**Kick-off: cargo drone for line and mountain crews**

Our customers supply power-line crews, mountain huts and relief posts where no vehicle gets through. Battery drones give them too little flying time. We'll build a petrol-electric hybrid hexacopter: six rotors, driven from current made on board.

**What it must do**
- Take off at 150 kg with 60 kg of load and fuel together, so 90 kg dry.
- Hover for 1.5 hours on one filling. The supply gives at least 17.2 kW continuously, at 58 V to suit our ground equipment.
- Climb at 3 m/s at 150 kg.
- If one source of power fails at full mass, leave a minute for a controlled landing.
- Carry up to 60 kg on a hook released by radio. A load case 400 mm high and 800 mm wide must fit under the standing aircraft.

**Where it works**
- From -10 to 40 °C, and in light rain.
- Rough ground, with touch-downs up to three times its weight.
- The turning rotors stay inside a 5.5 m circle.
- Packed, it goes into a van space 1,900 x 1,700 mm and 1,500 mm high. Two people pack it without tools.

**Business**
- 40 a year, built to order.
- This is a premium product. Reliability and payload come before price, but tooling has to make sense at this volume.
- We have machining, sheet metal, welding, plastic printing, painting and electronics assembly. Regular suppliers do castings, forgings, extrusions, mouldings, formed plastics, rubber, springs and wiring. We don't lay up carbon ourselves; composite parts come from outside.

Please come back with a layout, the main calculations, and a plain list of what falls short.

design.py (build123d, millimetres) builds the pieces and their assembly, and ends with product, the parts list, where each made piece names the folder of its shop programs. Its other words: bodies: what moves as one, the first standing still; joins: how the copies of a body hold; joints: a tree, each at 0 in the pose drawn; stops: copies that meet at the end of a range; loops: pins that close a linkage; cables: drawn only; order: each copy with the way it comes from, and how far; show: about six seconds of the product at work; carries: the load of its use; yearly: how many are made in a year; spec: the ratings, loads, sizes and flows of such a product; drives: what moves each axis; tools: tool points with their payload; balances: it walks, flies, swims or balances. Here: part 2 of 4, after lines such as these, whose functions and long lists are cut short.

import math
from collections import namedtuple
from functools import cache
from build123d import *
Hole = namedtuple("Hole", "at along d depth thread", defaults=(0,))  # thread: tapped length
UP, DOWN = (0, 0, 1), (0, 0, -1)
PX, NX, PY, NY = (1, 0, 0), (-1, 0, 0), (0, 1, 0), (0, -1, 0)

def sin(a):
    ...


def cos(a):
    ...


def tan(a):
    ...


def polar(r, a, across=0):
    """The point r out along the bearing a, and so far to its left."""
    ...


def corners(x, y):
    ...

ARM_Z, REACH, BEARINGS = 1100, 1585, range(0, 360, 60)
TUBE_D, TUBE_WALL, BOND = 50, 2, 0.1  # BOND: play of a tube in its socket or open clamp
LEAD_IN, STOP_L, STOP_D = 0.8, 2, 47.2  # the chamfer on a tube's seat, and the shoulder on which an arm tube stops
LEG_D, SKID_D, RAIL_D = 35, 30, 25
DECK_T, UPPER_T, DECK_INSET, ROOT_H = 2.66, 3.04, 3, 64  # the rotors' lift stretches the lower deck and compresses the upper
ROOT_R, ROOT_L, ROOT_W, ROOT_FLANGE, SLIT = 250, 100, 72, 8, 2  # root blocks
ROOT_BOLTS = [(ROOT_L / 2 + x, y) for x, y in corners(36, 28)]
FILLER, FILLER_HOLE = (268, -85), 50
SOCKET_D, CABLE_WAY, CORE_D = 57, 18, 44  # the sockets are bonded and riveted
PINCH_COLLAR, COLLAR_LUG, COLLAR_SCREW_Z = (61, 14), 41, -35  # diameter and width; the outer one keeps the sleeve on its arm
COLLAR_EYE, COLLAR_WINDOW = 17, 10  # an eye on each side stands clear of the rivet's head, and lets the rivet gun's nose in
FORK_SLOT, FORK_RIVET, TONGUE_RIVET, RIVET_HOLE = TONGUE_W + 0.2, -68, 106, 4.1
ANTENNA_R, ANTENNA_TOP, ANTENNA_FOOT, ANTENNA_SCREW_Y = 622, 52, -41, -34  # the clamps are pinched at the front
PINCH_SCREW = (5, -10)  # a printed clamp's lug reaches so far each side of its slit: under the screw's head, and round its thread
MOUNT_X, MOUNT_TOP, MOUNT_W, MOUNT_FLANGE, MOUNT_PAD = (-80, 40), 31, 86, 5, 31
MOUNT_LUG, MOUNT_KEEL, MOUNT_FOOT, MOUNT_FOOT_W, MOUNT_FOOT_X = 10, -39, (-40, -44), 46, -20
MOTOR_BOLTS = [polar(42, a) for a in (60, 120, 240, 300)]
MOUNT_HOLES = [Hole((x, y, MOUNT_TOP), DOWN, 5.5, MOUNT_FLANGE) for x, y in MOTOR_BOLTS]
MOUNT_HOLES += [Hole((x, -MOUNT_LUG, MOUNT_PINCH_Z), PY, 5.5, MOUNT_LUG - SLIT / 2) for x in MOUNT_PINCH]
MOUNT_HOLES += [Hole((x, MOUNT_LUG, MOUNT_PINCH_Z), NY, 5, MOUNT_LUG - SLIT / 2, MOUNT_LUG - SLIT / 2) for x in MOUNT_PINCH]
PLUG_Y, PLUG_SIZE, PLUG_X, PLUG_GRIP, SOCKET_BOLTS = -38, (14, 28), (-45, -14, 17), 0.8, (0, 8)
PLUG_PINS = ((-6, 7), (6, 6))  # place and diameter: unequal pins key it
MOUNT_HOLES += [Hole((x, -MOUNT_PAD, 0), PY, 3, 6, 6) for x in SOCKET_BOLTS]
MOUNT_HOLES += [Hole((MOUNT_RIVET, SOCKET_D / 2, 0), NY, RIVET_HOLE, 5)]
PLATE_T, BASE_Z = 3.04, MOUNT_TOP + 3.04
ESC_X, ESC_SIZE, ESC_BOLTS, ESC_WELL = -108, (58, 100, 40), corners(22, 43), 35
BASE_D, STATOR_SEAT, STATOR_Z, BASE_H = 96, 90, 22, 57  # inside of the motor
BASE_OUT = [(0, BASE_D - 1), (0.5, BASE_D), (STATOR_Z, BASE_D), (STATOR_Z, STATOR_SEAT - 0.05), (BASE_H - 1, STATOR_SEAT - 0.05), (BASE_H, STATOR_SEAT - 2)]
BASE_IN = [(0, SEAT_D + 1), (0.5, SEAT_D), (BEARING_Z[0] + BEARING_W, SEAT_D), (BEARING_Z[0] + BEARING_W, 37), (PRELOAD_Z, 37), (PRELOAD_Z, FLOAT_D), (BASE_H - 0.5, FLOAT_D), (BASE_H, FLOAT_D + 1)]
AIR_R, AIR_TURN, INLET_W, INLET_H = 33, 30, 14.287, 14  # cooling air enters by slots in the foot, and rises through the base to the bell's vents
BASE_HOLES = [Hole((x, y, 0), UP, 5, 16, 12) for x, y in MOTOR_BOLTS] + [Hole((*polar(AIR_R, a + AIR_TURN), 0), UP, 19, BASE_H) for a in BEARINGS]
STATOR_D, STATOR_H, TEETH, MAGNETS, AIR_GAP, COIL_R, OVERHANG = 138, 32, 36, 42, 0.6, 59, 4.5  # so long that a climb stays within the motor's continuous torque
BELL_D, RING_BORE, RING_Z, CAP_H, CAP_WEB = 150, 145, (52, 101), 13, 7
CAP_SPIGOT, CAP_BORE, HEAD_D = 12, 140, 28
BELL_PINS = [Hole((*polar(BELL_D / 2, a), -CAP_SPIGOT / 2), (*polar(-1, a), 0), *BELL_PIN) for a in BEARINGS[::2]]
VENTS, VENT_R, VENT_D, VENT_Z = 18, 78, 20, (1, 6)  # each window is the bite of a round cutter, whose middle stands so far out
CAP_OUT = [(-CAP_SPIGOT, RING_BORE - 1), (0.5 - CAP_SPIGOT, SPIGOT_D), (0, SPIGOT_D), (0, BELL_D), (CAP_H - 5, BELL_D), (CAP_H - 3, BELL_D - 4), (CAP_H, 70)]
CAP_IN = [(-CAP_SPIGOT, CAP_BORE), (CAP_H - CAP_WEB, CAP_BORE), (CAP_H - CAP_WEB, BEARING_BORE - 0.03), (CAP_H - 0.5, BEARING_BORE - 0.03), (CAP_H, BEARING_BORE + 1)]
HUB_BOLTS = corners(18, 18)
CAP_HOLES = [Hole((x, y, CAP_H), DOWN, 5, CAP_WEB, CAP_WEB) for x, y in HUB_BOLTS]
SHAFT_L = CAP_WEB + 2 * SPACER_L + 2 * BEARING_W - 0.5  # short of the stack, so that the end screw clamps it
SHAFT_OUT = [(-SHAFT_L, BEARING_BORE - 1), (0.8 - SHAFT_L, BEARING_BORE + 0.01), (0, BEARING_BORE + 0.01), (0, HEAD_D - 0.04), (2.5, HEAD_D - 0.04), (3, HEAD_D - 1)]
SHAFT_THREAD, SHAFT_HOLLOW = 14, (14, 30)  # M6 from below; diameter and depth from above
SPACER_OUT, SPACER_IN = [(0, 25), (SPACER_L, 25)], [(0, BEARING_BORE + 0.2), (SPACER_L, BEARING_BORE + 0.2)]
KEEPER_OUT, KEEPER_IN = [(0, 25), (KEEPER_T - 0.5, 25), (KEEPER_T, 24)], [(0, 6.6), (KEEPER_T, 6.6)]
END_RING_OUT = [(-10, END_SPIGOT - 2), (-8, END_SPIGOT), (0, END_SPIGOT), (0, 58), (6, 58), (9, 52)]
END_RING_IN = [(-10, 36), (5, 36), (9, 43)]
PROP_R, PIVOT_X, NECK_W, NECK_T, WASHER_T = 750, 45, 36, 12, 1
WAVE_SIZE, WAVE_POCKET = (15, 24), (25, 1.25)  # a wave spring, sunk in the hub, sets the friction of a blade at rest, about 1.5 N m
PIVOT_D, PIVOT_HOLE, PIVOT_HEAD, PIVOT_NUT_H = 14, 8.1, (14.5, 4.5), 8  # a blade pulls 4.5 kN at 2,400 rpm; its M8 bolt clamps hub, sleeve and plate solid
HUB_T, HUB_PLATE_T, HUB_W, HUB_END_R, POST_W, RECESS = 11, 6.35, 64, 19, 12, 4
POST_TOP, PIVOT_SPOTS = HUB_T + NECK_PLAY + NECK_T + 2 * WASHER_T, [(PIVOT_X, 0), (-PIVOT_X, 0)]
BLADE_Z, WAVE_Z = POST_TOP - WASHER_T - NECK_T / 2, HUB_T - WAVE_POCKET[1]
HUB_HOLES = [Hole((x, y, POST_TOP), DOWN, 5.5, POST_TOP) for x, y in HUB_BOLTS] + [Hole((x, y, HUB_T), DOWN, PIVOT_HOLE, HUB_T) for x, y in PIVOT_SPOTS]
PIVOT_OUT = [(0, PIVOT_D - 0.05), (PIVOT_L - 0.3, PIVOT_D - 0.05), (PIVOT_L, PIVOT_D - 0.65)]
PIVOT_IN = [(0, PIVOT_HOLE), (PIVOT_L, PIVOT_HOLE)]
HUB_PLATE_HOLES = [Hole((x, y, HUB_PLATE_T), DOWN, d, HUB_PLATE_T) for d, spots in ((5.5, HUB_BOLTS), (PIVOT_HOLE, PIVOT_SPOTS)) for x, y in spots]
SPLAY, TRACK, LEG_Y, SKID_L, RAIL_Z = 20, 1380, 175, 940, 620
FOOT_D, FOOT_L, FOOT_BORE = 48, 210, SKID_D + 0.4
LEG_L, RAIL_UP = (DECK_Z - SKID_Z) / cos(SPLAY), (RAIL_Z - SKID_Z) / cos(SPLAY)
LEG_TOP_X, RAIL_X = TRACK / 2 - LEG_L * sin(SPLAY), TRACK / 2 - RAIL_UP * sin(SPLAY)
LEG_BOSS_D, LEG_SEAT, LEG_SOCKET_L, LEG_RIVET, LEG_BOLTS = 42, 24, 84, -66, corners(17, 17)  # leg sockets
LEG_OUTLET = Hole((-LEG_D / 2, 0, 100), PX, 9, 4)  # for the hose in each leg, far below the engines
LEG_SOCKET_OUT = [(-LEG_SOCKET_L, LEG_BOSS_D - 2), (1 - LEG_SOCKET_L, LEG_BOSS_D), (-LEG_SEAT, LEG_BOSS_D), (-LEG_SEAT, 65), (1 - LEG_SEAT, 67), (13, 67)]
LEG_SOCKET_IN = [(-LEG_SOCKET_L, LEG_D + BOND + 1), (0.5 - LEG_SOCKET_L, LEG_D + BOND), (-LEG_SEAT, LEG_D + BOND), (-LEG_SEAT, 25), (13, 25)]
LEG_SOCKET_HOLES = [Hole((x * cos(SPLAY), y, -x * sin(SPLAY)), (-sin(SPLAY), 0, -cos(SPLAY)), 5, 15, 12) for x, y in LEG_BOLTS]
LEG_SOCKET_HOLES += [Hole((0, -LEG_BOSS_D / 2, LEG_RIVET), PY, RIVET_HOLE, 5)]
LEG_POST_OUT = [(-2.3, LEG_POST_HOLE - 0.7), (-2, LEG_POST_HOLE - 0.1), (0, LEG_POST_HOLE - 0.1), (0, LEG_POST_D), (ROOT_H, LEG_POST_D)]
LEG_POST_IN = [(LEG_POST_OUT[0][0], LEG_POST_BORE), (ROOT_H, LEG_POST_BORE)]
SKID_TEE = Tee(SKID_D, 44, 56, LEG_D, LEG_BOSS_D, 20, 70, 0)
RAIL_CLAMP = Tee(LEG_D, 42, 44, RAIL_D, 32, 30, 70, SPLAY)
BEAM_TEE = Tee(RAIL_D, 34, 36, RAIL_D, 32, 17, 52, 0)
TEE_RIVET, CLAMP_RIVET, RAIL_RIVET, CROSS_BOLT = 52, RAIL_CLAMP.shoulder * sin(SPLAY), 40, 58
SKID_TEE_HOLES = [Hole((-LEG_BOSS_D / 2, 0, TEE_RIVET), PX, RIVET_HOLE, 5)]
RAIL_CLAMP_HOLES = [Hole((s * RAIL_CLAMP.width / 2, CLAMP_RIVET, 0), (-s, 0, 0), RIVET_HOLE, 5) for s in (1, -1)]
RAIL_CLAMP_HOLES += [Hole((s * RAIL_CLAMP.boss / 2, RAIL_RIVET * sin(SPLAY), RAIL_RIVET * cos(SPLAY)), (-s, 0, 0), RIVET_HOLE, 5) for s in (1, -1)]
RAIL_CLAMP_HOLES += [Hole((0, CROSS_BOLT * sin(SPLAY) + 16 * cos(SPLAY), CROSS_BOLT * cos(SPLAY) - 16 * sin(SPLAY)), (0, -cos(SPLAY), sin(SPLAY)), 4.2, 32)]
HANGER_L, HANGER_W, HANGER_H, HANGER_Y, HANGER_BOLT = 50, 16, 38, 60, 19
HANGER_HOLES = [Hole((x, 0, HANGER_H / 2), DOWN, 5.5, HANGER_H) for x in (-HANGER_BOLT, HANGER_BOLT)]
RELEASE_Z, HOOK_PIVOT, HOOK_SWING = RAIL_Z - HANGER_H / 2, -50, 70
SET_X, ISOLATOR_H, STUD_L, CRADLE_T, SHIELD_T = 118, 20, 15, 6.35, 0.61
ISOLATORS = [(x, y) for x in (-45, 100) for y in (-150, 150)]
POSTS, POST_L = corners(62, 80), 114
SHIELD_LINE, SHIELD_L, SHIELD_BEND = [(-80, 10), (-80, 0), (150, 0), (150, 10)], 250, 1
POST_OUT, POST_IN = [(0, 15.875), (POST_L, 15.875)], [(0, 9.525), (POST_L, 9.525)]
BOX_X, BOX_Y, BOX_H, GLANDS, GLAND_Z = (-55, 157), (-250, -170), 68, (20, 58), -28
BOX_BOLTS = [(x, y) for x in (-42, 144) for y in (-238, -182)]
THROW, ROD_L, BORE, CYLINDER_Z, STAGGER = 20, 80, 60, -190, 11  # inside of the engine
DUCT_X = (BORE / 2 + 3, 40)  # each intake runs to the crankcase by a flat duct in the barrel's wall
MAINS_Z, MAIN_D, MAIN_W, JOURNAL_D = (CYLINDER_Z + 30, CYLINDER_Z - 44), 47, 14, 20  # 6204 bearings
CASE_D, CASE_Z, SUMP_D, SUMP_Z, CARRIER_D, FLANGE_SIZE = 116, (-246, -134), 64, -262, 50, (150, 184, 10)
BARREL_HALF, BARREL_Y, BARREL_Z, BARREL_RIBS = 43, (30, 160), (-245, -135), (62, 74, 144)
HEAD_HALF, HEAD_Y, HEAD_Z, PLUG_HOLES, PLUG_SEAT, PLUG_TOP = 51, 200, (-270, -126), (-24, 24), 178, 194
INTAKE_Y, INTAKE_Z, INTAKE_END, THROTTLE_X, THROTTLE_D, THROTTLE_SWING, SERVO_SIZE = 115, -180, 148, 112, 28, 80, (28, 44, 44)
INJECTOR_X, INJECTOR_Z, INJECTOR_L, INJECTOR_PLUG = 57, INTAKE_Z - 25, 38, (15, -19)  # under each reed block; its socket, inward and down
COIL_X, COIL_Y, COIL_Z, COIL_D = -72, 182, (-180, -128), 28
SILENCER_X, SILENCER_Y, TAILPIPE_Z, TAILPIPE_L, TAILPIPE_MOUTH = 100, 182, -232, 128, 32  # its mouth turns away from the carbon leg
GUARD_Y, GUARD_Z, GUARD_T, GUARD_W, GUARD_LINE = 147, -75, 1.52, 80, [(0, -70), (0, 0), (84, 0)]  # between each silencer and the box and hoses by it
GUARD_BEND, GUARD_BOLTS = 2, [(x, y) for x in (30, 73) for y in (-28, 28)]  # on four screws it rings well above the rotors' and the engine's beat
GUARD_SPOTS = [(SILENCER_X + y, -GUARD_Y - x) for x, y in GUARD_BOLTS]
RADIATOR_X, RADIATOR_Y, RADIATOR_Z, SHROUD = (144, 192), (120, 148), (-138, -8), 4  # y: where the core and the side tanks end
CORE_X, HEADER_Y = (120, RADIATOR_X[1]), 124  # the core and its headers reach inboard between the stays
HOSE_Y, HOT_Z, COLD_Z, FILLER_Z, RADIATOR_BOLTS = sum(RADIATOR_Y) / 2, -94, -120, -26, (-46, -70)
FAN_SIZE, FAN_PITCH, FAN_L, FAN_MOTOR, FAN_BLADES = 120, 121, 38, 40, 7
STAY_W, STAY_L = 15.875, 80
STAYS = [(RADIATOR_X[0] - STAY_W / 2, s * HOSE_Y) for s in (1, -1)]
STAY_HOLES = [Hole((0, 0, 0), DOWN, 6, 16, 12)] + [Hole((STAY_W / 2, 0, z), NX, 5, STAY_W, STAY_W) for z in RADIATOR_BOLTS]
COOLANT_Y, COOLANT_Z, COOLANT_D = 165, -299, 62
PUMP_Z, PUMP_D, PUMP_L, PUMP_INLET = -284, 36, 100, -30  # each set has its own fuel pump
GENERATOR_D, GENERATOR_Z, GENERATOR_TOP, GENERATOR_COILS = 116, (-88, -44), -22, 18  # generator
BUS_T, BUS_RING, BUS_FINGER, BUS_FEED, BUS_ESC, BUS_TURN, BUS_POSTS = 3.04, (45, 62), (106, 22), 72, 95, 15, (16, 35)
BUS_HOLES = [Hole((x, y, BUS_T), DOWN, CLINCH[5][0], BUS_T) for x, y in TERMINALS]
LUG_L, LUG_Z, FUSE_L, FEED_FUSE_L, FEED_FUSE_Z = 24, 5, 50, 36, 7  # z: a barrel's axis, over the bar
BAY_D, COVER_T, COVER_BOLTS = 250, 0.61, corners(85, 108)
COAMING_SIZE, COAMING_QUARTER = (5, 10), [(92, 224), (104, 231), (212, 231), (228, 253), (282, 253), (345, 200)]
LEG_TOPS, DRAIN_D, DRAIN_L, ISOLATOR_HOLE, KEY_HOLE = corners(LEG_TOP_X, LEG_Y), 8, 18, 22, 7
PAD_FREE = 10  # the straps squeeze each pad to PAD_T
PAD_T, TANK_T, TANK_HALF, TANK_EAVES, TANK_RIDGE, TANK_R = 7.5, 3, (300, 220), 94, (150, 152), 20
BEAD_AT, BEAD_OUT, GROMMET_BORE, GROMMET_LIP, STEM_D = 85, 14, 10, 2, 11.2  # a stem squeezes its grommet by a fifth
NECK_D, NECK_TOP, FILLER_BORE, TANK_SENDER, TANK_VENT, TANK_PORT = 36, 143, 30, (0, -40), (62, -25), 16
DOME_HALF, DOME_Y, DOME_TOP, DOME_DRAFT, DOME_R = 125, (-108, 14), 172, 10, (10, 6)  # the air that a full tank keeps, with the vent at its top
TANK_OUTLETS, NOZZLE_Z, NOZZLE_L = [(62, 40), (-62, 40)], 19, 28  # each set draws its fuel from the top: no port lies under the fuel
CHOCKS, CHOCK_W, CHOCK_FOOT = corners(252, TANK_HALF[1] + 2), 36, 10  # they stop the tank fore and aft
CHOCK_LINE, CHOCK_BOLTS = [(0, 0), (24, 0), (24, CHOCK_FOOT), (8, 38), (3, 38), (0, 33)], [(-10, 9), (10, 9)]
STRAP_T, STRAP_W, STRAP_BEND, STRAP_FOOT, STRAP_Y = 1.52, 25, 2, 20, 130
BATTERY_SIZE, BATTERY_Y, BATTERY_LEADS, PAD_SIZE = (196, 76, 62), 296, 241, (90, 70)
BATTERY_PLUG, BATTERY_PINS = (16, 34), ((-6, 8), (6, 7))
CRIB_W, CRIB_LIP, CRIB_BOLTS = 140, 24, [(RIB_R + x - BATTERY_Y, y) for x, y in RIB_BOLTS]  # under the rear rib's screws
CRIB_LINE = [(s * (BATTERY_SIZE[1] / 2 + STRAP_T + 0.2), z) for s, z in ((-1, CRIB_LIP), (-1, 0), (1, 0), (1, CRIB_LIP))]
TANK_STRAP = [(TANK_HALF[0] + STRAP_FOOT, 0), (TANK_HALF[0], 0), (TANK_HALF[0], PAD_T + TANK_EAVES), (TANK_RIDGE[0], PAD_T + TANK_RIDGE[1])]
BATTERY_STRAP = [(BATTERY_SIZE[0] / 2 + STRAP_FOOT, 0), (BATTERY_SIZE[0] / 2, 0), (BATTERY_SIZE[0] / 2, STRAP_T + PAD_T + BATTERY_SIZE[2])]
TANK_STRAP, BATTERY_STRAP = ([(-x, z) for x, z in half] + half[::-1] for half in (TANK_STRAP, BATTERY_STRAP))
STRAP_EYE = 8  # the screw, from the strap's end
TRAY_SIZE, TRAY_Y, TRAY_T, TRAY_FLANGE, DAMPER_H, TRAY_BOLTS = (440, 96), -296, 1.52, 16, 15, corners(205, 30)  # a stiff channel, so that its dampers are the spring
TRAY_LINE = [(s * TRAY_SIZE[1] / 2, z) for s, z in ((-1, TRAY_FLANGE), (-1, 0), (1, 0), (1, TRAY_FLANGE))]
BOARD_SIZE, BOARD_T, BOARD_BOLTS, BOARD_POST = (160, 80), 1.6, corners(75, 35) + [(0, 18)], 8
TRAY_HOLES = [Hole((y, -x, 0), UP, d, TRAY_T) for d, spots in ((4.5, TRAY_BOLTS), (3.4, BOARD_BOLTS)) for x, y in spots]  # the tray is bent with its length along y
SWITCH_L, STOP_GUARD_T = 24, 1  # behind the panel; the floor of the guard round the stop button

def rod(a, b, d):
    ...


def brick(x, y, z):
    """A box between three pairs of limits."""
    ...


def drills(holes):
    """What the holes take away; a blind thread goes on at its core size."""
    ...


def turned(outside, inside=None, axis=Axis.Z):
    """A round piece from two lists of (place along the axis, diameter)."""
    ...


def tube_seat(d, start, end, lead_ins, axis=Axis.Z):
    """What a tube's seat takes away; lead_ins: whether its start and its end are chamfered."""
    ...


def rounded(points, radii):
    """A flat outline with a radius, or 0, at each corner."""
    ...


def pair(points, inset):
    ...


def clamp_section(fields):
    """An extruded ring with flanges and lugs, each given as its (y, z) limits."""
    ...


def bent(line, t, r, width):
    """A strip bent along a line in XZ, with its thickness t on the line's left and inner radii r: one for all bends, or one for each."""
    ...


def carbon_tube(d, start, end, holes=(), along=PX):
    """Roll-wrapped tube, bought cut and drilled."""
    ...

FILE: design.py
@cache
def make_socket_collar():
    (d, width), (head, tip) = PINCH_COLLAR, PINCH_SCREW
    x = (-width / 2, width / 2)
    with BuildPart() as p:
        add(brick(x, PINCH_SCREW, (-COLLAR_LUG, 0)))
        fillet(p.edges().filter_by(Axis.Y).group_by(Axis.Z)[0], 3)
        add(turned([(x[0], d - 1), (x[0] + 0.5, d), (x[1] - 0.5, d), (x[1], d - 1)], axis=Axis.X))
        add(rod((0, -d / 2 - 0.5, 0), (0, d / 2 + 0.5, 0), COLLAR_EYE))
        add([rod((-width, 0, 0), (width, 0, 0), SOCKET_D), rod((0, -d, 0), (0, d, 0), COLLAR_WINDOW), brick(x, (-0.75, 0.75), (-COLLAR_LUG, 0))], mode=Mode.SUBTRACT)
        add(drills([Hole((0, head, COLLAR_SCREW_Z), NY, 3.3, head - 0.5), Hole((0, tip, COLLAR_SCREW_Z), PY, 2.3, -tip - 0.5)]), mode=Mode.SUBTRACT)
    return p.part


@cache
def make_antenna_clamp():
    with BuildPart() as p:
        add(rod((-7, 0, 0), (7, 0, 0), SOCKET_D))
        add([rod((0, 0, ANTENNA_FOOT), (0, 0, ANTENNA_TOP), 13), brick((-7, 7), (ANTENNA_SCREW_Y - 5, -20), PINCH_SCREW)])
        add([rod((-8, 0, 0), (8, 0, 0), TUBE_D), brick((-8, 8), (ANTENNA_SCREW_Y - 6, -20), (-0.75, 0.75)), rod((0, 0, -60), (0, 0, 60), 4)], mode=Mode.SUBTRACT)
        add(drills([Hole((0, 0, ANTENNA_TOP), DOWN, 6, 8), Hole((0, 0, ANTENNA_FOOT), UP, 6, 8), Hole((0, ANTENNA_SCREW_Y, PINCH_SCREW[0]), DOWN, 3.3, 4.5),
                    Hole((0, ANTENNA_SCREW_Y, PINCH_SCREW[1]), UP, 2.3, 9.5)]), mode=Mode.SUBTRACT)
    return p.part


@cache
def make_satellite_antenna():
    return turned([(-6, 5), (0, 5), (0, 18), (2, 25), (14, 25), (15, 23), (58, 23), (60, 20)])


@cache
def make_radio_antenna():
    return turned([(-6, 5), (0, 5), (0, 11), (20, 11), (24, 9), (114, 6), (116, 4)])


# ---------------------------------------------------------------- motor pod

def mount_section():
    half, foot = MOUNT_W / 2, MOUNT_FOOT_W / 2
    return clamp_section([((-half, half), (MOUNT_TOP - MOUNT_FLANGE, MOUNT_TOP)), ((-20, 20), (0, MOUNT_TOP)), ((-MOUNT_PAD, 0), (-9, 9)),
                          ((-MOUNT_LUG, MOUNT_LUG), (MOUNT_FOOT[1], 0)), ((-foot, foot), MOUNT_FOOT)])


@cache
def make_motor_mount():
    with BuildPart() as p:
        extrude(Plane.YZ.offset(MOUNT_X[0]) * mount_section(), MOUNT_X[1] - MOUNT_X[0], dir=PX)
        add(tube_seat(TUBE_D, MOUNT_X[0], MOUNT_X[1] - STOP_L, (True, False), Axis.X), mode=Mode.SUBTRACT)
        add(brick((MOUNT_X[0] - 1, MOUNT_FOOT_X), (-40, 40), (-60, MOUNT_KEEL)), mode=Mode.SUBTRACT)
        add(brick(MOUNT_X, (-SLIT / 2, SLIT / 2), (MOUNT_FOOT[1], 0)), mode=Mode.SUBTRACT)
        add(drills(MOUNT_HOLES), mode=Mode.SUBTRACT)
    return p.part


@cache
def make_motor_plate():
    x0, x1, half = ESC_X - ESC_SIZE[0] / 2, ESC_X + ESC_SIZE[0] / 2, ESC_SIZE[1] / 2
    edge = [(x0, half), (x1, half), (x1 + 25, MOUNT_W / 2), (BASE_D / 2, MOUNT_W / 2)]
    with BuildPart() as p:
        with BuildSketch():
            add(rounded([(x, -y) for x, y in edge] + edge[::-1], [5, 10, 10, 26, 26, 10, 10, 5]))
            for d, spots in ((5.5, MOTOR_BOLTS), (4.5, [(ESC_X + x, y) for x, y in ESC_BOLTS]), (22, [(ESC_X, -ESC_WELL), (ESC_X, ESC_WELL)]), (12, [(ESC_X, 0)]), (40, [(0, 0)])):
                with Locations(*spots):
                    Circle(d / 2, mode=Mode.SUBTRACT)
        extrude(amount=PLATE_T)
    return p.part


@cache
def make_motor_base():
    with BuildPart() as p:
        add(turned(BASE_OUT, BASE_IN))
        add(drills(BASE_HOLES), mode=Mode.SUBTRACT)
        with BuildSketch():
            with PolarLocations(BASE_D / 2, len(BEARINGS), AIR_TURN):
                Rectangle(BASE_D - 2 * AIR_R, INLET_W)
        extrude(amount=INLET_H, mode=Mode.SUBTRACT)
    return p.part


@cache
def make_stator():
    with BuildPart() as p:
        with BuildSketch():
            Circle(STATOR_D / 2)
            with PolarLocations(STATOR_D / 2, TEETH, 180 / TEETH):
                Rectangle(36, 3, mode=Mode.SUBTRACT)
            Circle(STATOR_SEAT / 2, mode=Mode.SUBTRACT)
        extrude(amount=STATOR_H)
        with Locations((0, 0, STATOR_H / 2)), PolarLocations(COIL_R, TEETH):  # coils
            Box(14, 8.4, STATOR_H + 2 * OVERHANG)
    return p.part


@cache
def make_magnet_ring():
    """With z from its upper edge, as the cap's."""
    low, inner = RING_Z[0] - RING_Z[1], STATOR_D / 2 + AIR_GAP
    with BuildPart() as p:
        add(turned([(low, BELL_D - 1.6), (low + 0.8, BELL_D), (0, BELL_D)], [(low, RING_BORE), (-0.5, RING_BORE), (0, RING_BORE + 1)]))
        with Locations((0, 0, BASE_Z + STATOR_Z + STATOR_H / 2 - RING_Z[1])), PolarLocations(inner + 1.7, MAGNETS):
            Box(3.4, 8.5, STATOR_H)
        add(drills(BELL_PINS), mode=Mode.SUBTRACT)
    return p.part


@cache
def make_motor_cap():
    with BuildPart() as p:
        add(turned(CAP_OUT, CAP_IN))
        with BuildSketch(Plane.XY.offset(VENT_Z[0])):
            with PolarLocations(VENT_R, VENTS):
                Circle(VENT_D / 2)
        extrude(amount=VENT_Z[1] - VENT_Z[0], mode=Mode.SUBTRACT)
        add(drills(CAP_HOLES + BELL_PINS), mode=Mode.SUBTRACT)
    return p.part


@cache
def make_motor_shaft():
    with BuildPart() as p:
        add(turned(SHAFT_OUT))
        add(drills([Hole((0, 0, -SHAFT_L), UP, 6, SHAFT_THREAD + 4, SHAFT_THREAD), Hole((0, 0, SHAFT_OUT[-1][0]), DOWN, *SHAFT_HOLLOW)]), mode=Mode.SUBTRACT)
    return p.part


@cache
def make_bearing_spacer():
    return turned(SPACER_OUT, SPACER_IN)


@cache
def make_shaft_keeper():
    return turned(KEEPER_OUT, KEEPER_IN)


@cache
def make_end_ring():
    return turned(END_RING_OUT, END_RING_IN)


@cache
def make_motor_controller():
    length, width, height = ESC_SIZE
    with BuildPart() as p:
        with BuildSketch():
            RectangleRounded(length, width, 5)
        extrude(amount=height)
        chamfer(p.edges().group_by(Axis.Z)[-1], 4)
        with Locations((0, 0, height)), GridLocations(1, 8, 1, 9):  # fins
            Box(length, 4, 8, mode=Mode.SUBTRACT)
        add(brick((-length / 2, 2 - length / 2), (-28, 28), (5, 31)), mode=Mode.SUBTRACT)
        add([rod((x, y, 0), (x, y, 9), 4) for x, y in ESC_BOLTS], mode=Mode.SUBTRACT)
    return p.part


@cache
def make_status_lens():
    with BuildPart() as p:
        add(brick((-ESC_SIZE[0] / 2 - 1, 2 - ESC_SIZE[0] / 2), (-28, 28), (5, 31)))
        chamfer(p.edges().group_by(Axis.X)[0], 0.8)
    return p.part


def plug_shell(x0, x1, size=PLUG_SIZE):
    with BuildPart(mode=Mode.PRIVATE) as p:
        with BuildSketch(Plane.YZ.offset(x0)):
            RectangleRounded(*size, 3)
        extrude(amount=x1 - x0)
        add(brick((x0 + 6, x1 - 6), (-size[0], PLUG_GRIP - size[0] / 2), (-8, 8)), mode=Mode.SUBTRACT)  # finger grip
    return p.part


def plug(size, pins):
    with BuildPart(mode=Mode.PRIVATE) as p:
        add(plug_shell(*PLUG_X[:2], size))
        add([rod((PLUG_X[1], 0, z), (PLUG_X[1] + 11, 0, z), d) for z, d in pins])
    return p.part


@cache
def make_power_socket():
    with BuildPart() as p:
        add(plug_shell(*PLUG_X[1:]))
        add([rod((PLUG_X[1], 0, z), (PLUG_X[1] + 12, 0, z), d) for z, d in PLUG_PINS], mode=Mode.SUBTRACT)
        add([rod((x, -8, 0), (x, 8, 0), 3.2) for x in SOCKET_BOLTS], mode=Mode.SUBTRACT)
    return p.part

@cache
def make_power_plug():
    return plug(PLUG_SIZE, PLUG_PINS)


def hub_outline():
    lean = math.degrees(math.acos((HUB_W / 2 - HUB_END_R) / PIVOT_X))
    (x0, y0), (x1, y1) = polar(HUB_W / 2, lean), polar(HUB_END_R, lean)
    with BuildSketch(mode=Mode.PRIVATE) as s:
        with BuildLine():
            ThreePointArc((-x0, y0), (0, HUB_W / 2), (x0, y0))
            ThreePointArc((-x0, -y0), (0, -HUB_W / 2), (x0, -y0))
            for k in (1, -1):
                ThreePointArc((k * (PIVOT_X + x1), y1), (k * (PIVOT_X + HUB_END_R), 0), (k * (PIVOT_X + x1), -y1))
                for m in (1, -1):
                    Line((k * x0, m * y0), (k * (PIVOT_X + x1), m * y1))
        make_face()
    return s.sketch


@cache
def make_hub():
    with BuildPart() as p:
        extrude(hub_outline(), HUB_T, dir=UP)
        add(rod((0, 0, 0), (0, 0, RECESS), HEAD_D), mode=Mode.SUBTRACT)  # centres on the shaft's head
        with BuildSketch(Plane.XY.offset(HUB_T)):
            with GridLocations(2 * HUB_BOLTS[0][0], 1, 2, 1):
                SlotCenterToCenter(2 * HUB_BOLTS[0][1], POST_W, rotation=90)
        extrude(amount=POST_TOP - HUB_T)
        add([rod((x, y, 0), (x, y, PIVOT_HEAD[1]), PIVOT_HEAD[0]) for x, y in PIVOT_SPOTS], mode=Mode.SUBTRACT)
        add([rod((x, y, WAVE_Z), (x, y, HUB_T), WAVE_POCKET[0]) for x, y in PIVOT_SPOTS], mode=Mode.SUBTRACT)
        add(drills(HUB_HOLES), mode=Mode.SUBTRACT)
    return p.part


@cache
def make_hub_plate():
    with BuildPart() as p:
        extrude(hub_outline(), HUB_PLATE_T, dir=UP)
        add([rod((0, 0, 0), (0, 0, HUB_PLATE_T), 22), *drills(HUB_PLATE_HOLES)], mode=Mode.SUBTRACT)
    return p.part


@cache
def make_friction_washer():
    return turned([(0, NECK_W), (WASHER_T, NECK_W)], [(0, PIVOT_D + 0.3), (WASHER_T, PIVOT_D + 0.3)])


@cache
def make_pivot_sleeve():
    return turned(PIVOT_OUT, PIVOT_IN)


# ---------------------------------------------------------------- landing gear and cargo release

@cache
def make_leg_socket():
    with BuildPart() as p:
        add(turned(LEG_SOCKET_OUT, LEG_SOCKET_IN))
        split(bisect_by=Plane((0, 0, 0), z_dir=(sin(SPLAY), 0, cos(SPLAY))), keep=Keep.BOTTOM)
        add(drills(LEG_SOCKET_HOLES), mode=Mode.SUBTRACT)
    return p.part


@cache
def make_leg_post():
    return turned(LEG_POST_OUT, LEG_POST_IN)


def tee(t, holes=()):
    way, middle = Vector(0, sin(t.lean), cos(t.lean)), t.shoulder * sin(t.lean)
    with BuildPart(mode=Mode.PRIVATE) as p:
        with BuildSketch(Plane.XZ.offset(-middle)):
            Circle(t.width / 2)
            Rectangle(t.width, t.tip, align=(Align.CENTER, Align.MIN))
        extrude(amount=t.length / 2, both=True)
        split(bisect_by=Plane(way * t.shoulder, z_dir=way), keep=Keep.BOTTOM)
        add(rod(way * t.shoulder, way * t.tip, t.boss))
        add(Rot(-90, 0, 0) * tube_seat(t.through, middle - t.length / 2, middle + t.length / 2, (True, True)), mode=Mode.SUBTRACT)
        add([Rot(-t.lean, 0, 0) * tube_seat(t.socket, t.shoulder, t.tip, (False, True)), *drills(holes)], mode=Mode.SUBTRACT)
    return p.part


@cache
def make_skid_tee():
    return tee(SKID_TEE, SKID_TEE_HOLES)


@cache
def make_rail_clamp():
    return tee(RAIL_CLAMP, RAIL_CLAMP_HOLES)


@cache
def make_beam_tee():
    return tee(BEAM_TEE)


@cache
def make_leg_tube():
    spots = [(NX, TEE_RIVET), (PY, RAIL_UP + CLAMP_RIVET), (NY, RAIL_UP + CLAMP_RIVET), (NY, LEG_L + LEG_RIVET)]
    return carbon_tube(LEG_D, SKID_TEE.shoulder, LEG_L - LEG_SEAT, [LEG_OUTLET, *(Hole(Vector(w) * (LEG_D / 2) + (0, 0, z), -Vector(w), RIVET_HOLE, 4) for w, z in spots)], UP)


@cache
def make_rail_tube():
    half = RAIL_X - RAIL_CLAMP.shoulder
    rivets = [Hole((x, y, 0), (0, -y / abs(y), 0), RIVET_HOLE, 4) for x, y in corners(RAIL_X - RAIL_RIVET, RAIL_D / 2)]
    return carbon_tube(RAIL_D, -half, half, [Hole((s * (RAIL_X - CROSS_BOLT), 0, RAIL_D / 2), DOWN, 4.2, RAIL_D) for s in (1, -1)] + rivets)


@cache
def make_beam_tube():
    return carbon_tube(RAIL_D, BEAM_TEE.shoulder - LEG_Y, LEG_Y - BEAM_TEE.shoulder, along=PY)


@cache
def make_skid_tube():
    return carbon_tube(SKID_D, -SKID_L / 2, SKID_L / 2, along=PY)


@cache
def make_skid_sleeve():
    return turned([(0, FOOT_D), (FOOT_L, FOOT_D)], [(0, FOOT_BORE), (FOOT_L, FOOT_BORE)])


@cache
def make_hanger():
    with BuildPart() as p:
        Box(HANGER_L, HANGER_W, HANGER_H)
        fillet(p.edges().filter_by(Axis.Y), 2)
        add(Rot(-90, 0, 0) * tube_seat(RAIL_D, -HANGER_W / 2, HANGER_W / 2, (True, True)), mode=Mode.SUBTRACT)
        add([brick((0, HANGER_L), (-HANGER_W, HANGER_W), (-SLIT / 2, SLIT / 2)), *drills(HANGER_HOLES)], mode=Mode.SUBTRACT)
    return p.part


@cache
def make_release_case():
    with BuildPart() as p:
        with BuildSketch():
            RectangleRounded(HANGER_L, 2 * HANGER_Y + 20, 5)
        extrude(amount=-8)
        extrude(Plane.YZ * rounded([(-44, -8), (-44, -62), (-22, -93), (22, -93), (44, -62), (44, -8)], [0, 12, 8, 8, 12, 0]), 14, both=True)
        add(brick((14, 34), (-20, 20), (HOOK_PIVOT - 12, HOOK_PIVOT + 30)))  # servo
        add([brick((-5, 5), (-50, 50), (-110, -10)), brick((-20, 20), (-8, 8), (-110, HOOK_PIVOT - 14)), rod((-15, 0, HOOK_PIVOT), (15, 0, HOOK_PIVOT), 8.06)], mode=Mode.SUBTRACT)
        add([rod((x, y, 0), (x, y, -8), 5) for x, y in corners(HANGER_BOLT, HANGER_Y)], mode=Mode.SUBTRACT)
    return p.part


@cache
def make_release_hook():
    with BuildPart() as p:
        with BuildSketch(Plane.YZ):
            Circle(37)
            Circle(26, mode=Mode.SUBTRACT)
            Polygon((0, 0), polar(80, -120), (80, -80), (80, 0), align=None, mode=Mode.INTERSECT)
            Circle(9)
            Rectangle(36, 10, align=(Align.MIN, Align.CENTER))
        extrude(amount=4.9, both=True)
        add(rod((-14, 0, 0), (14.9, 0, 0), 8))
    return p.part


# ---------------------------------------------------------------- generator sets

@cache
def make_cradle():
    with BuildPart() as p:
        with BuildSketch():
            with Locations((36, 0)):
                RectangleRounded(248, -2 * BOX_Y[0] + 8, 10)
            for at, size in [((0, 0), (150, 130)), ((120, 0), (52, 240))] + [((x, s * y), size) for s in (1, -1) for x, y, size in ((51, 210, (150, 60)), (24, 132, (104, 64)))]:
                with Locations(at):
                    RectangleRounded(*size, 12, mode=Mode.SUBTRACT)
            for d, spots in ((9, ISOLATORS + POSTS), (6.6, STAYS + [(x, s * y) for x, y in BOX_BOLTS for s in (1, -1)])):
                with Locations(*spots):
                    Circle(d / 2, mode=Mode.SUBTRACT)
        extrude(amount=CRADLE_T)
    return p.part


@cache
def make_heat_shield():
    with BuildPart() as p:
        add(bent(SHIELD_LINE, SHIELD_T, SHIELD_BEND, SHIELD_L))
        add([rod((x, y, -1), (x, y, 2), 9) for x, y in POSTS], mode=Mode.SUBTRACT)
    return p.part


@cache
def make_exhaust_guard():
    with BuildPart() as p:
        add(bent(GUARD_LINE, GUARD_T, GUARD_BEND, GUARD_W))
        add([rod((x, y, -1), (x, y, 2), 4.5) for x, y in GUARD_BOLTS], mode=Mode.SUBTRACT)
    return p.part


@cache
def make_radiator_stay():
    with BuildPart() as p:
        with BuildSketch():
            Rectangle(STAY_W, STAY_W)
        extrude(amount=-STAY_L)
        add(drills(STAY_HOLES), mode=Mode.SUBTRACT)
    return p.part


@cache
def make_isolator():
    with BuildPart() as p:
        add(turned([(0, 30), (ISOLATOR_H - 4, 30), (ISOLATOR_H - 4, 8), (ISOLATOR_H + STUD_L - 0.6, 8), (ISOLATOR_H + STUD_L, 6.8)]))
        with BuildSketch(Plane.XY.offset(ISOLATOR_H)):
            RegularPolygon(13.5, 6, major_radius=False)
        extrude(amount=-4)
        add(rod((0, 0, 0), (0, 0, 9), 8), mode=Mode.SUBTRACT)
    return p.part


@cache
def make_engine_post():
    return turned(POST_OUT, POST_IN)


def spacer(d, height, thread, depth):
    """A bought post with a thread in each end."""
    with BuildPart(mode=Mode.PRIVATE) as p:
        add(rod((0, 0, 0), (0, 0, height), d))
        add([rod((0, 0, 0), (0, 0, depth), thread), rod((0, 0, height), (0, 0, height - depth), thread)], mode=Mode.SUBTRACT)
    return p.part


def upright(d, z, x=0, y=0):
    return rod((x, y, z[0]), (x, y, z[1]), d)


def cylinder_block(s):
    """Barrel, head, intake and ignition coil on the side s."""
    y, (low, high) = lambda *limits: [s * v for v in limits], HEAD_Z
    with BuildPart(mode=Mode.PRIVATE) as p:
        add(brick((-BARREL_HALF, BARREL_HALF), y(*BARREL_Y), BARREL_Z))
        add([brick((-BARREL_HALF - 5, BARREL_HALF + 5), y(rib, rib + 4), (BARREL_Z[0] - 5, BARREL_Z[1] + 5)) for rib in BARREL_RIBS])
        with BuildSketch(Plane.XZ.offset(-s * BARREL_Y[1])):
            with Locations((0, (low + high) / 2)):
                RectangleRounded(2 * HEAD_HALF, high - low, 6)
        extrude(amount=HEAD_Y - BARREL_Y[1], dir=(0, s, 0))
        add([rod((x, s * HEAD_Y, (low + high) / 2 + z), (x, s * (HEAD_Y + 4), (low + high) / 2 + z), 9) for x, z in corners(41, 60)])  # head bolts
        add([brick((-47, 47), y(150, HEAD_Y - 4), (high, high + 22)), brick((28, 47), y(HOSE_Y - 9, 160), (high + 22, HOT_Z + 9))])  # water outlet and its elbow
        add([brick((-40, 40), y(135, HEAD_Y - 4), (COOLANT_Z + 5, low)), brick((-44, 44), y(133, HEAD_Y - 1), (low - 12, low - 8))])  # pump housing
        add(brick((BARREL_HALF, 70), y(INTAKE_Y - 24, INTAKE_Y + 24), (INTAKE_Z - 25, INTAKE_Z + 25)))  # reed block
        add(rod((70, s * INTAKE_Y, INTAKE_Z), (INTAKE_END, s * INTAKE_Y, INTAKE_Z), 44))
        add([upright(COIL_D, COIL_Z, COIL_X, s * COIL_Y), brick((COIL_X, 1 - HEAD_HALF), y(COIL_Y - 6, COIL_Y + 6), (-150, -132))])
    return p.part


@cache
def make_engine_block():
    length, width, thick = FLANGE_SIZE
    with BuildPart() as p:
        add([upright(CASE_D, CASE_Z), upright(SUMP_D, (SUMP_Z, -POST_L)), upright(CARRIER_D, (-POST_L, GENERATOR_Z[1] + 4))])
        with BuildSketch(Plane.XY.offset(-POST_L)):
            RectangleRounded(length, width, 12)
        extrude(amount=-thick)
        add(brick((50, THROTTLE_X - SERVO_SIZE[0] / 2), (-12, 12), (INTAKE_Z - 10, INTAKE_Z + 10)))  # servo bracket
        add([cylinder_block(s) for s in (1, -1)])
        cuts = [upright(82, (CYLINDER_Z - 28, CYLINDER_Z + 28)), upright(JOURNAL_D + 2, (SUMP_Z + 12, 0)), *(upright(MAIN_D, (z, z + MAIN_W)) for z in MAINS_Z)]
        cuts += [rod((THROTTLE_X, -150, INTAKE_Z), (THROTTLE_X, 150, INTAKE_Z), 6.06), *(upright(8, (-POST_L - thick, -POST_L), x, y) for x, y in POSTS)]
        for s in (1, -1):
            z, port = CYLINDER_Z - s * STAGGER, (DUCT_X[0], s * INTAKE_Y, INTAKE_Z)
            cuts += [rod((0, s * BARREL_Y[0], z), (0, s * 130, z), BORE), rod(port, (INTAKE_END + 1, *port[1:]), THROTTLE_D)]
            cuts += [brick(DUCT_X, (0, s * INTAKE_Y), (INTAKE_Z - THROTTLE_D / 2, INTAKE_Z + THROTTLE_D / 2))]
            cuts += [brick((x - 15, x + 15), (s * PLUG_SEAT, s * (HEAD_Y + 10)), (z - 15, z + 15)) for x in PLUG_HOLES]
            cuts += [rod((x / 2, s * 125, z), (x / 2, s * (PLUG_SEAT + 1), z), 10) for x in PLUG_HOLES]
        add(cuts, mode=Mode.SUBTRACT)
    return p.part


@cache
def make_spark_plug():
    x = PLUG_HOLES[1]
    with BuildPart() as p:
        add(rod((x / 2, 131, 0), (x / 2, PLUG_SEAT, 0), 10))
        add(brick((x - 14, x + 14), (PLUG_SEAT, PLUG_TOP), (-14, 14)))  # its cap
    return p.part


@cache
def make_fuel_injector():
    """It hangs from z = 0, with its socket toward -y and its hose barb below."""
    out, z = INJECTOR_PLUG
    with BuildPart() as p:
        add(turned([(-INJECTOR_L, 6), (8 - INJECTOR_L, 6), (8 - INJECTOR_L, 14), (0, 14)]))
        add(brick((-5, 5), (-out, 0), (z - 5, z + 5)))
    return p.part


@cache
def make_crankshaft():
    with BuildPart() as p:
        add([upright(JOURNAL_D, z) for z in ((SUMP_Z + 14, CYLINDER_Z - 26), (CYLINDER_Z + 26, GENERATOR_TOP))])
        add([upright(60, (CYLINDER_Z + z - 4, CYLINDER_Z + z + 4)) for z in (-2 * STAGGER, 0, 2 * STAGGER)])  # webs
        add([upright(18, (CYLINDER_Z, CYLINDER_Z - s * 2 * STAGGER), 0, s * THROW) for s in (1, -1)])
    return p.part


@cache
def make_connecting_rod():
    with BuildPart() as p:
        with BuildSketch():
            Circle(14)
            Rectangle(12, ROD_L, align=(Align.CENTER, Align.MIN))
            Circle(9.03, mode=Mode.SUBTRACT)
            with Locations((0, ROD_L)):
                Circle(10)
                Circle(6.03, mode=Mode.SUBTRACT)
        extrude(amount=6.8, both=True)
    return p.part


@cache
def make_piston():
    with BuildPart() as p:
        add(rod((0, -24, 0), (0, 24, 0), BORE - 0.08))
        add([rod((0, -25, 0), (0, -13, 0), BORE - 6), brick((-18, 18), (-14, 14), (-7, 7))], mode=Mode.SUBTRACT)
        add(rod((0, 0, -10), (0, 0, 10), 12))
    return p.part


@cache
def make_main_bearing():
    return ring(JOURNAL_D + 0.06, MAIN_D, 0, MAIN_W)


@cache
def make_generator_stator():
    with BuildPart() as p:
        add(ring(CARRIER_D, GENERATOR_D, *GENERATOR_Z))
        with Locations((0, 0, sum(GENERATOR_Z) / 2)), PolarLocations(45, GENERATOR_COILS):
            Box(20, 11, GENERATOR_Z[1] - GENERATOR_Z[0] + 12)
    return p.part


@cache
def make_generator_rotor():
    rim, top, outside, inside = GENERATOR_Z[0] - 6, GENERATOR_TOP, GENERATOR_D + 16, GENERATOR_D + 2 * AIR_GAP
    with BuildPart() as p:
        add(turned([(rim, outside), (top - 8, outside), (top - 2, outside - 12), (top - 2, 34), (top, 34)], [(rim, inside), (top - 10, inside), (top - 10, JOURNAL_D), (top, JOURNAL_D)]))
        with Locations((0, 0, top - 6)), PolarLocations(38, 6):
            Cylinder(13, 12, mode=Mode.SUBTRACT)
    return p.part


@cache
def make_throttle():
    with BuildPart() as p:
        add(rod((0, -140, 0), (0, 140, 0), 6))
        add([rod((-0.6, y, 0), (0.6, y, 0), THROTTLE_D - 0.4) for y in (-INTAKE_Y, INTAKE_Y)])
    return p.part


@cache
def make_throttle_servo():
    with BuildPart() as p:
        Box(*SERVO_SIZE)
        fillet(p.edges().filter_by(Axis.Y), 3)
        add(rod((0, -23, 0), (0, 23, 0), 6.06), mode=Mode.SUBTRACT)
    return p.part


@cache
def make_air_filter():
    with BuildPart() as p:
        for z, d in ((8, 70), (78, 58)):  # pleated cone
            with BuildSketch(Plane.XY.offset(z)):
                Polygon(*[polar(d / 2 - 3 * (i % 2), 10 * i) for i in range(36)], align=None)
        loft(ruled=True)
        add(rod((0, 0, 0), (0, 0, 8), 66))
    return p.part


@cache
def make_filter_cap():
    return turned([(78, 58), (82, 58), (84, 50)])


@cache
def make_silencer():
    x, y, z = SILENCER_X, SILENCER_Y, TAILPIPE_Z
    with BuildPart() as p:
        for s in (1, -1):
            add(Pos(x, s * y, 0) * turned([(-258, 48), (-254, 55), (-112, 55), (-108, 42), (-86, 42), (-86, 48), (-80, 48)]))
            add(rod((HEAD_HALF, s * y, CYLINDER_Z - 15), (x, s * y, CYLINDER_Z - 15), 30))
        add([rod((x, -y, z - 2), (x, y, z - 2), 26), rod((x, -y, z), (x + 35, -y, z), 28)])
        with BuildLine(Plane.XY.offset(z)) as tailpipe:
            FilletPolyline((x + 35, -y), (x + TAILPIPE_L, -y), (x + TAILPIPE_L, -y - TAILPIPE_MOUTH), radius=22)
        with BuildSketch(Plane((x + 35, -y, z), z_dir=PX)):
            Circle(14)
            Circle(12.5, mode=Mode.SUBTRACT)
        sweep(path=tailpipe.line)
    return p.part


@cache
def make_radiator():
    """Each cylinder's coolant runs from a side tank to the shared middle tank and back; the fins in the air ways are not drawn"""
    (x0, x1), (core, end), (low, top) = RADIATOR_X, RADIATOR_Y, RADIATOR_Z
    with BuildPart() as p:
        add(brick(RADIATOR_X, (-end, end), RADIATOR_Z))
        fillet(p.edges().filter_by(Axis.X), 4)
        add(brick(CORE_X, (-HEADER_Y, HEADER_Y), RADIATOR_Z))
        with Locations((sum(CORE_X) / 2, 0, (low + top) / 2)), Locations(Rot(0, 90, 0)), GridLocations(10, core + 2, 12, 2):
            Box(8, core - 6, CORE_X[1] - CORE_X[0], mode=Mode.SUBTRACT)
        with BuildSketch(Plane.YZ.offset(x1)):  # shroud
            with Locations((0, (low + top) / 2)):
                Rectangle(2 * core + 2, top - low)
                with GridLocations(FAN_PITCH, 1, 2, 1):
                    RectangleRounded(FAN_SIZE - 4, FAN_SIZE - 4, 10, mode=Mode.SUBTRACT)
        extrude(amount=SHROUD)
        add(Pos(x1 - 4, HOSE_Y, FILLER_Z) * Rot(0, 60, 0) * turned([(0, 18), (29, 18), (29, 26), (37, 26), (39, 22)]))  # filler with its pressure cap
        add([rod((x0, y, z), (x1, y, z), 5.5) for _, y in STAYS for z in RADIATOR_BOLTS], mode=Mode.SUBTRACT)
    return p.part


@cache
def make_fan_frame():
    with BuildPart() as p:
        with BuildSketch():
            RectangleRounded(FAN_SIZE, FAN_SIZE, 6)
            Circle(FAN_SIZE / 2 - 2, mode=Mode.SUBTRACT)
        extrude(amount=FAN_L)
        with BuildSketch(Plane.XY.offset(FAN_L)):  # finger guard
            for r in (53, 45, 37, 29):
                Circle(r)
                Circle(r - 2, mode=Mode.SUBTRACT)
            Circle(FAN_MOTOR / 2 + 2)
            for a in (45, -45):
                Rectangle(FAN_SIZE + 30, 4, rotation=a)
        extrude(amount=3)
        add(rod((0, 0, 6), (0, 0, FAN_L), FAN_MOTOR))
    return p.part


@cache
def make_fan_impeller():
    top = FAN_L - 3
    with BuildPart() as p:
        with Locations((0, 0, FAN_L / 2)), PolarLocations(40, FAN_BLADES):
            Box(29, 36, 1.6, rotation=(45, 0, 0))
        add(turned([(3, 50), (5, 58), (top, 58)]))
        add(rod((0, 0, 5.9), (0, 0, top), FAN_MOTOR + 0.06), mode=Mode.SUBTRACT)
    return p.part


@cache
def make_fuel_pump():
    with BuildPart() as p:
        add([rod((0, -PUMP_L / 2, PUMP_Z), (0, PUMP_L / 2, PUMP_Z), PUMP_D), brick((-12, 12), (-25, 25), (PUMP_Z, SUMP_Z)), rod((0, 0, PUMP_Z), (PUMP_INLET, 0, PUMP_Z), 6)])
    return p.part


@cache
def make_coolant_pump():
    return turned([(COOLANT_Z - 5, COOLANT_D - 8), (COOLANT_Z - 1, COOLANT_D), (COOLANT_Z + 5, COOLANT_D)])


@cache
def make_rectifier():
    (x0, x1), (y0, y1) = BOX_X, BOX_Y
    with BuildPart() as p:
        add(brick(BOX_X, BOX_Y, (-BOX_H + 6, 0)))
        fillet(p.edges().filter_by(Axis.Z), 5)
        add([brick((x0 - 28, x1 - 22), (y0 - 3, y1), (-BOX_H, -BOX_H + 6)), *(rod((x0 - 21, y, -BOX_H - 8), (x0 - 21, y, 0), 11) for y in (y0 + 5, y1 - 8))])
        add([brick((x, x + 3), (y1, y1 + 8), (-BOX_H + 8, -12)) for x in range(x0 + 12, x1 - 8, 14)])  # fins
        add([upright(10, (GUARD_Z + GUARD_T, -BOX_H), x, y) for x, y in GUARD_SPOTS])  # they stand the exhaust guard off
        add([upright(4, (GUARD_Z, GUARD_Z + 10), x, y) for x, y in GUARD_SPOTS], mode=Mode.SUBTRACT)
        add([rod((x, y, 0), (x, y, -12), 6) for x, y in BOX_BOLTS] + [rod((x, y0, GLAND_Z), (x, y0 + 10, GLAND_Z), 16) for x in GLANDS], mode=Mode.SUBTRACT)
    return p.part


@cache
def make_engine_controller():
    with BuildPart() as p:
        add(mirror(make_rectifier(), Plane.XZ, mode=Mode.PRIVATE))
    return p.part


# ---------------------------------------------------------------- supply, fuel and avionics

@cache
def make_busbar():
    with BuildPart() as p:
        with BuildSketch():
            Circle(BUS_RING[1])
            with PolarLocations(BUS_FINGER[0] / 2, len(BEARINGS)):
                RectangleRounded(*BUS_FINGER, 6)
            Circle(BUS_RING[0], mode=Mode.SUBTRACT)
            with PolarLocations(BUS_FEED, 3):
                Circle(2.25, mode=Mode.SUBTRACT)
        extrude(amount=BUS_T)
        add(drills(BUS_HOLES), mode=Mode.SUBTRACT)
    return p.part


def lug(barrel, z=LUG_Z):
    """An M5 eye, and a barrel from a list of (place along it, diameter)."""
    with BuildPart(mode=Mode.PRIVATE) as p:
        with BuildSketch():
            Circle(6)
            Rectangle(14, 8, align=(Align.MIN, Align.CENTER))
            Circle(2.65, mode=Mode.SUBTRACT)
        extrude(amount=2)
        add(Pos(0, 0, z) * turned(barrel, axis=Axis.X))
    return p.part


@cache
def make_cable_lug():
    return lug([(11, 9.6), (LUG_L, 9.6)])


@cache
def make_arm_fuse():
    return lug([(12, 13), (FUSE_L - 13, 13), (FUSE_L - 13, 9.6), (FUSE_L, 9.6)])


@cache
def make_feed_fuse():
    return lug([(12, 13), (FEED_FUSE_L - 9, 13), (FEED_FUSE_L - 9, 10.5), (FEED_FUSE_L, 10.5)], FEED_FUSE_Z)


@cache
def make_bay_cover():
    with BuildPart() as p:
        with BuildSketch():
            Circle(BAY_D / 2 + 4)
            for x, y in COVER_BOLTS[:2]:
                SlotCenterPoint((0, 0), (x, y), 18)
            with Locations(*COVER_BOLTS):
                Circle(2.75, mode=Mode.SUBTRACT)
        extrude(amount=COVER_T)
    return p.part


@cache
def make_coaming():
    width, height = COAMING_SIZE
    half = COAMING_QUARTER + [(x, -y) for x, y in COAMING_QUARTER[::-1]]
    line = half + [(-x, -y) for x, y in half]
    middle = rounded(line[::-1], [10] * len(line))
    with BuildPart() as p:
        with BuildSketch():
            offset(middle, amount=width / 2)
            offset(middle, amount=-width / 2, mode=Mode.SUBTRACT)
        extrude(amount=height)
    return p.part


@cache
def make_deck_drain():
    """It fits from below and ends flush with the deck's top, at z = 0."""
    under = -UPPER_T
    return turned([(-DRAIN_L, 5.5), (4 - DRAIN_L, 6.5), (under - 1.5, 6.5), (under - 1.5, 16), (under, 16), (under, DRAIN_D - 0.1), (0, DRAIN_D - 0.1)], [(-DRAIN_L, 4.5), (-2, 4.5), (0, 6.5)])


@cache
def make_deck_plug():
    low, d = -UPPER_T - 0.1, ISOLATOR_HOLE
    return turned([(low - GROMMET_LIP, d), (low, d + 3), (low, d + 0.4), (0, d + 0.4), (0, d + 8), (GROMMET_LIP, d + 8)])


@cache
def make_key_plug():
    return turned([(-2.8, KEY_HOLE - 0.6), (-2, KEY_HOLE + 0.5), (0, KEY_HOLE + 0.5), (0, KEY_HOLE + 3), (1.5, KEY_HOLE + 3)])


def tank_dome(inset):
    foot, grow = TANK_RIDGE[1] - 2 * TANK_T, 2 * TANK_T * tan(DOME_DRAFT) - inset / cos(DOME_DRAFT)
    with BuildPart(mode=Mode.PRIVATE) as p:
        with BuildSketch(Plane.XY.offset(foot)):
            with Locations((0, sum(DOME_Y) / 2)):
                RectangleRounded(2 * (DOME_HALF + grow), DOME_Y[1] - DOME_Y[0] + 2 * grow, TANK_R + grow)
        extrude(amount=DOME_TOP - inset - foot, taper=DOME_DRAFT)
        fillet(p.edges().group_by(Axis.Z)[-1], DOME_R[0] - inset)
    return p.part


@cache
def tank_body(inset):
    """The tank as a solid: its outside at inset 0, its inside at one wall."""
    (x, y), (ridge, top) = TANK_HALF, TANK_RIDGE
    with BuildPart(mode=Mode.PRIVATE) as p:
        add(brick((inset - x, x - inset), (inset - y, y - inset), (inset, top - inset)))
        for plane in pair(((x, 0, TANK_EAVES), (x, 1, TANK_EAVES), (ridge, 0, top)), inset):
            split(bisect_by=plane, keep=Keep.BOTTOM)
        fillet(p.edges(), TANK_R - inset)
        add(tank_dome(inset))
        fillet([e for e in p.edges() if abs(e.center().Z - top + inset) < 0.01 and abs(e.center().X) < DOME_HALF + 1 and DOME_Y[0] - 1 < e.center().Y < DOME_Y[1] + 1], DOME_R[1] + inset)
        add(rod((*FILLER, 50), (*FILLER, NECK_TOP - inset), NECK_D - 2 * inset))
        fillet(p.edges().filter_by(GeomType.ELLIPSE).sort_by_distance((*FILLER, NECK_TOP))[0], 2 + inset)
        add(rod((-x, BEAD_AT, top + BEAD_OUT), (x, BEAD_AT, top + BEAD_OUT), 2 * (TANK_R + inset)), mode=Mode.SUBTRACT)
        for s in (1, -1):  # beads stiffen top and bottom; the outer ones clear the deck screws
            add([rod((s * at, -y, -BEAD_OUT), (s * at, y, -BEAD_OUT), 2 * (TANK_R + inset)) for at in (BEAD_AT, ROOT_R + ROOT_BOLTS[1][0])], mode=Mode.SUBTRACT)
    return p.part


TANK_PORTS = [(*at, TANK_RIDGE[1]) for at in TANK_OUTLETS] + [(*at, DOME_TOP) for at in (TANK_SENDER, TANK_VENT)]
TANK_HOLES = [Hole((*FILLER, NECK_TOP), DOWN, FILLER_BORE, 40)] + [Hole(at, DOWN, TANK_PORT, 5) for at in TANK_PORTS]


@cache
def make_fuel_tank():
    with BuildPart() as p:
        add(tank_body(0))
        add(tank_body(TANK_T), mode=Mode.SUBTRACT)
        add(drills(TANK_HOLES), mode=Mode.SUBTRACT)
    return p.part


@cache
def make_filler_cap():
    with BuildPart() as p:
        add(turned([(-16, FILLER_BORE - 2), (-13, FILLER_BORE + 1), (0, FILLER_BORE + 1), (0, 44), (7, 44), (10, 36)]))
        add(rod((0, 0, -16), (0, 0, 2), FILLER_BORE - 6), mode=Mode.SUBTRACT)
        with PolarLocations(24, 12):
            Cylinder(3.2, 30, mode=Mode.SUBTRACT)
        add(brick((-5, 5), (-20, 6), (7, 13)))  # its cam lever swells the rubber in the neck
    return p.part

@cache
def make_tank_elbow():
    barb = -TANK_T - GROMMET_LIP - 0.3
    with BuildPart() as p:
        add(turned([(barb - 5, GROMMET_BORE - 1), (barb, STEM_D + 1.4), (barb, STEM_D), (GROMMET_LIP, STEM_D), (GROMMET_LIP, 20), (4, 20), (4, 13), (NOZZLE_Z + 6, 13)]))
        add(rod((0, 0, NOZZLE_Z), (NOZZLE_L, 0, NOZZLE_Z), 6.5))
        add([rod((0, 0, barb - 6), (0, 0, NOZZLE_Z + 2), 5), rod((0, 0, NOZZLE_Z), (NOZZLE_L + 1, 0, NOZZLE_Z), 4.5)], mode=Mode.SUBTRACT)
    return p.part


@cache
def make_tank_chock():
    with BuildPart() as p:
        extrude(Plane.YZ * rounded(CHOCK_LINE, [0, 0, 3, 2, 2, 2]), CHOCK_W / 2, both=True)
        add([upright(d, z, x, y) for x, y in CHOCK_BOLTS for d, z in ((5.5, (0, CHOCK_FOOT)), (10, (CHOCK_FOOT, 50)))], mode=Mode.SUBTRACT)
    return p.part


@cache
def make_level_sender():
    return turned([(12 - DOME_TOP, 9), (-10, 9), (-8, STEM_D), (GROMMET_LIP, STEM_D), (GROMMET_LIP, 40), (8, 40), (10, 36)])


@cache
def grommet(bore, hole, wall):
    """A rubber ring in a hole of that size, with its flange on z = 0 and its lip under the wall."""
    low = -wall - 0.1
    return turned([(low - GROMMET_LIP, hole), (low, hole + 3), (low, hole), (0, hole), (0, hole + 8), (GROMMET_LIP, hole + 8)], [(low - GROMMET_LIP, bore), (GROMMET_LIP, bore)])


@cache
def edging(length, width, wall):
    """A rubber channel round the edge of a slot, with its flange on z = 0."""
    low = -wall - 0.1
    with BuildPart(mode=Mode.PRIVATE) as p:
        for grow, z0, z1, mode in ((5, 0, 1.5, Mode.ADD), (0, low, 0, Mode.ADD), (2, low - 1.5, low, Mode.ADD), (-3, low - 2, 2, Mode.SUBTRACT)):
            with BuildSketch(Plane.XY.offset(z0)):
                SlotOverall(length + grow, width + grow)
            extrude(amount=z1 - z0, mode=mode)
    return p.part


def strap(line, radii=STRAP_BEND):
    with BuildPart(mode=Mode.PRIVATE) as p:
        add(bent(line, STRAP_T, radii, STRAP_W))
        add(drills([Hole((s * (line[-1][0] - STRAP_EYE), 0, 0), UP, 5.5, STRAP_T) for s in (1, -1)]), mode=Mode.SUBTRACT)
    return p.part


@cache
def make_tank_strap():
    top = PAD_T + TANK_RIDGE[1] + STRAP_T
    with BuildPart() as p:
        add(strap(TANK_STRAP, [STRAP_BEND, *[TANK_R] * 4, STRAP_BEND]))
        add(brick((-100, -56), (-STRAP_W / 2 - 3, STRAP_W / 2 + 3), (top - 0.5, top + 8)))  # buckle
    return p.part


@cache
def make_battery_strap():
    return strap(BATTERY_STRAP)


@cache
def make_battery_crib():
    with BuildPart() as p:
        add(bent(CRIB_LINE, STRAP_T, STRAP_BEND, CRIB_W))
        add(drills([Hole((x, y, 0), UP, 4.5, STRAP_T) for x, y in CRIB_BOLTS]), mode=Mode.SUBTRACT)
    return p.part


@cache
def make_foam_pad():
    with BuildPart() as p:
        with BuildSketch():
            RectangleRounded(*PAD_SIZE, 6)
        extrude(amount=PAD_FREE)
    return p.part


@cache
def make_battery():
    y = BATTERY_LEADS - BATTERY_Y
    with BuildPart() as p:
        Box(*BATTERY_SIZE, align=(Align.CENTER, Align.CENTER, Align.MIN))
        fillet(p.edges().filter_by(Axis.Y), 4)
        add(brick((-18, 18), (y - 9, 0), (40, 58)))
        add([rod((x, y, 40), (x, y, 52), d) for x, d in BATTERY_PINS], mode=Mode.SUBTRACT)
    return p.part


@cache
def make_battery_plug():
    return plug(BATTERY_PLUG, BATTERY_PINS)


@cache
def make_avionics_tray():
    with BuildPart() as p:
        add(bent(TRAY_LINE, TRAY_T, STRAP_BEND, TRAY_SIZE[0]))
        add(drills(TRAY_HOLES), mode=Mode.SUBTRACT)
    return p.part


@cache
def make_power_board():
    with BuildPart() as p:
        with BuildSketch():
            RectangleRounded(*BOARD_SIZE, 3)
            with Locations(*BOARD_BOLTS):
                Circle(1.6, mode=Mode.SUBTRACT)
        extrude(amount=BOARD_T)
    return p.part


def module(length, width, height):
    with BuildPart(mode=Mode.PRIVATE) as p:
        with BuildSketch():
            RectangleRounded(length, width, 4)
        extrude(amount=height)
        chamfer(p.edges().group_by(Axis.Z)[-1], 1.5)
    return p.part


@cache
def make_stop_switch():
    return turned([(-SWITCH_L, 14), (-16, 14), (-16, 16), (0, 16), (0, 22), (4, 22), (4, 13), (10, 13), (10, 26), (16, 26), (19, 18)])


@cache
def make_stop_guard():
    with BuildPart() as p:
        add(turned([(0, 38), (21, 38)], [(0, 16.2), (STOP_GUARD_T, 16.2), (STOP_GUARD_T, 34), (21, 34)]))
        add(brick((-20, 20), (-8, 8), (9, 21)), mode=Mode.SUBTRACT)  # finger gaps
    return p.part
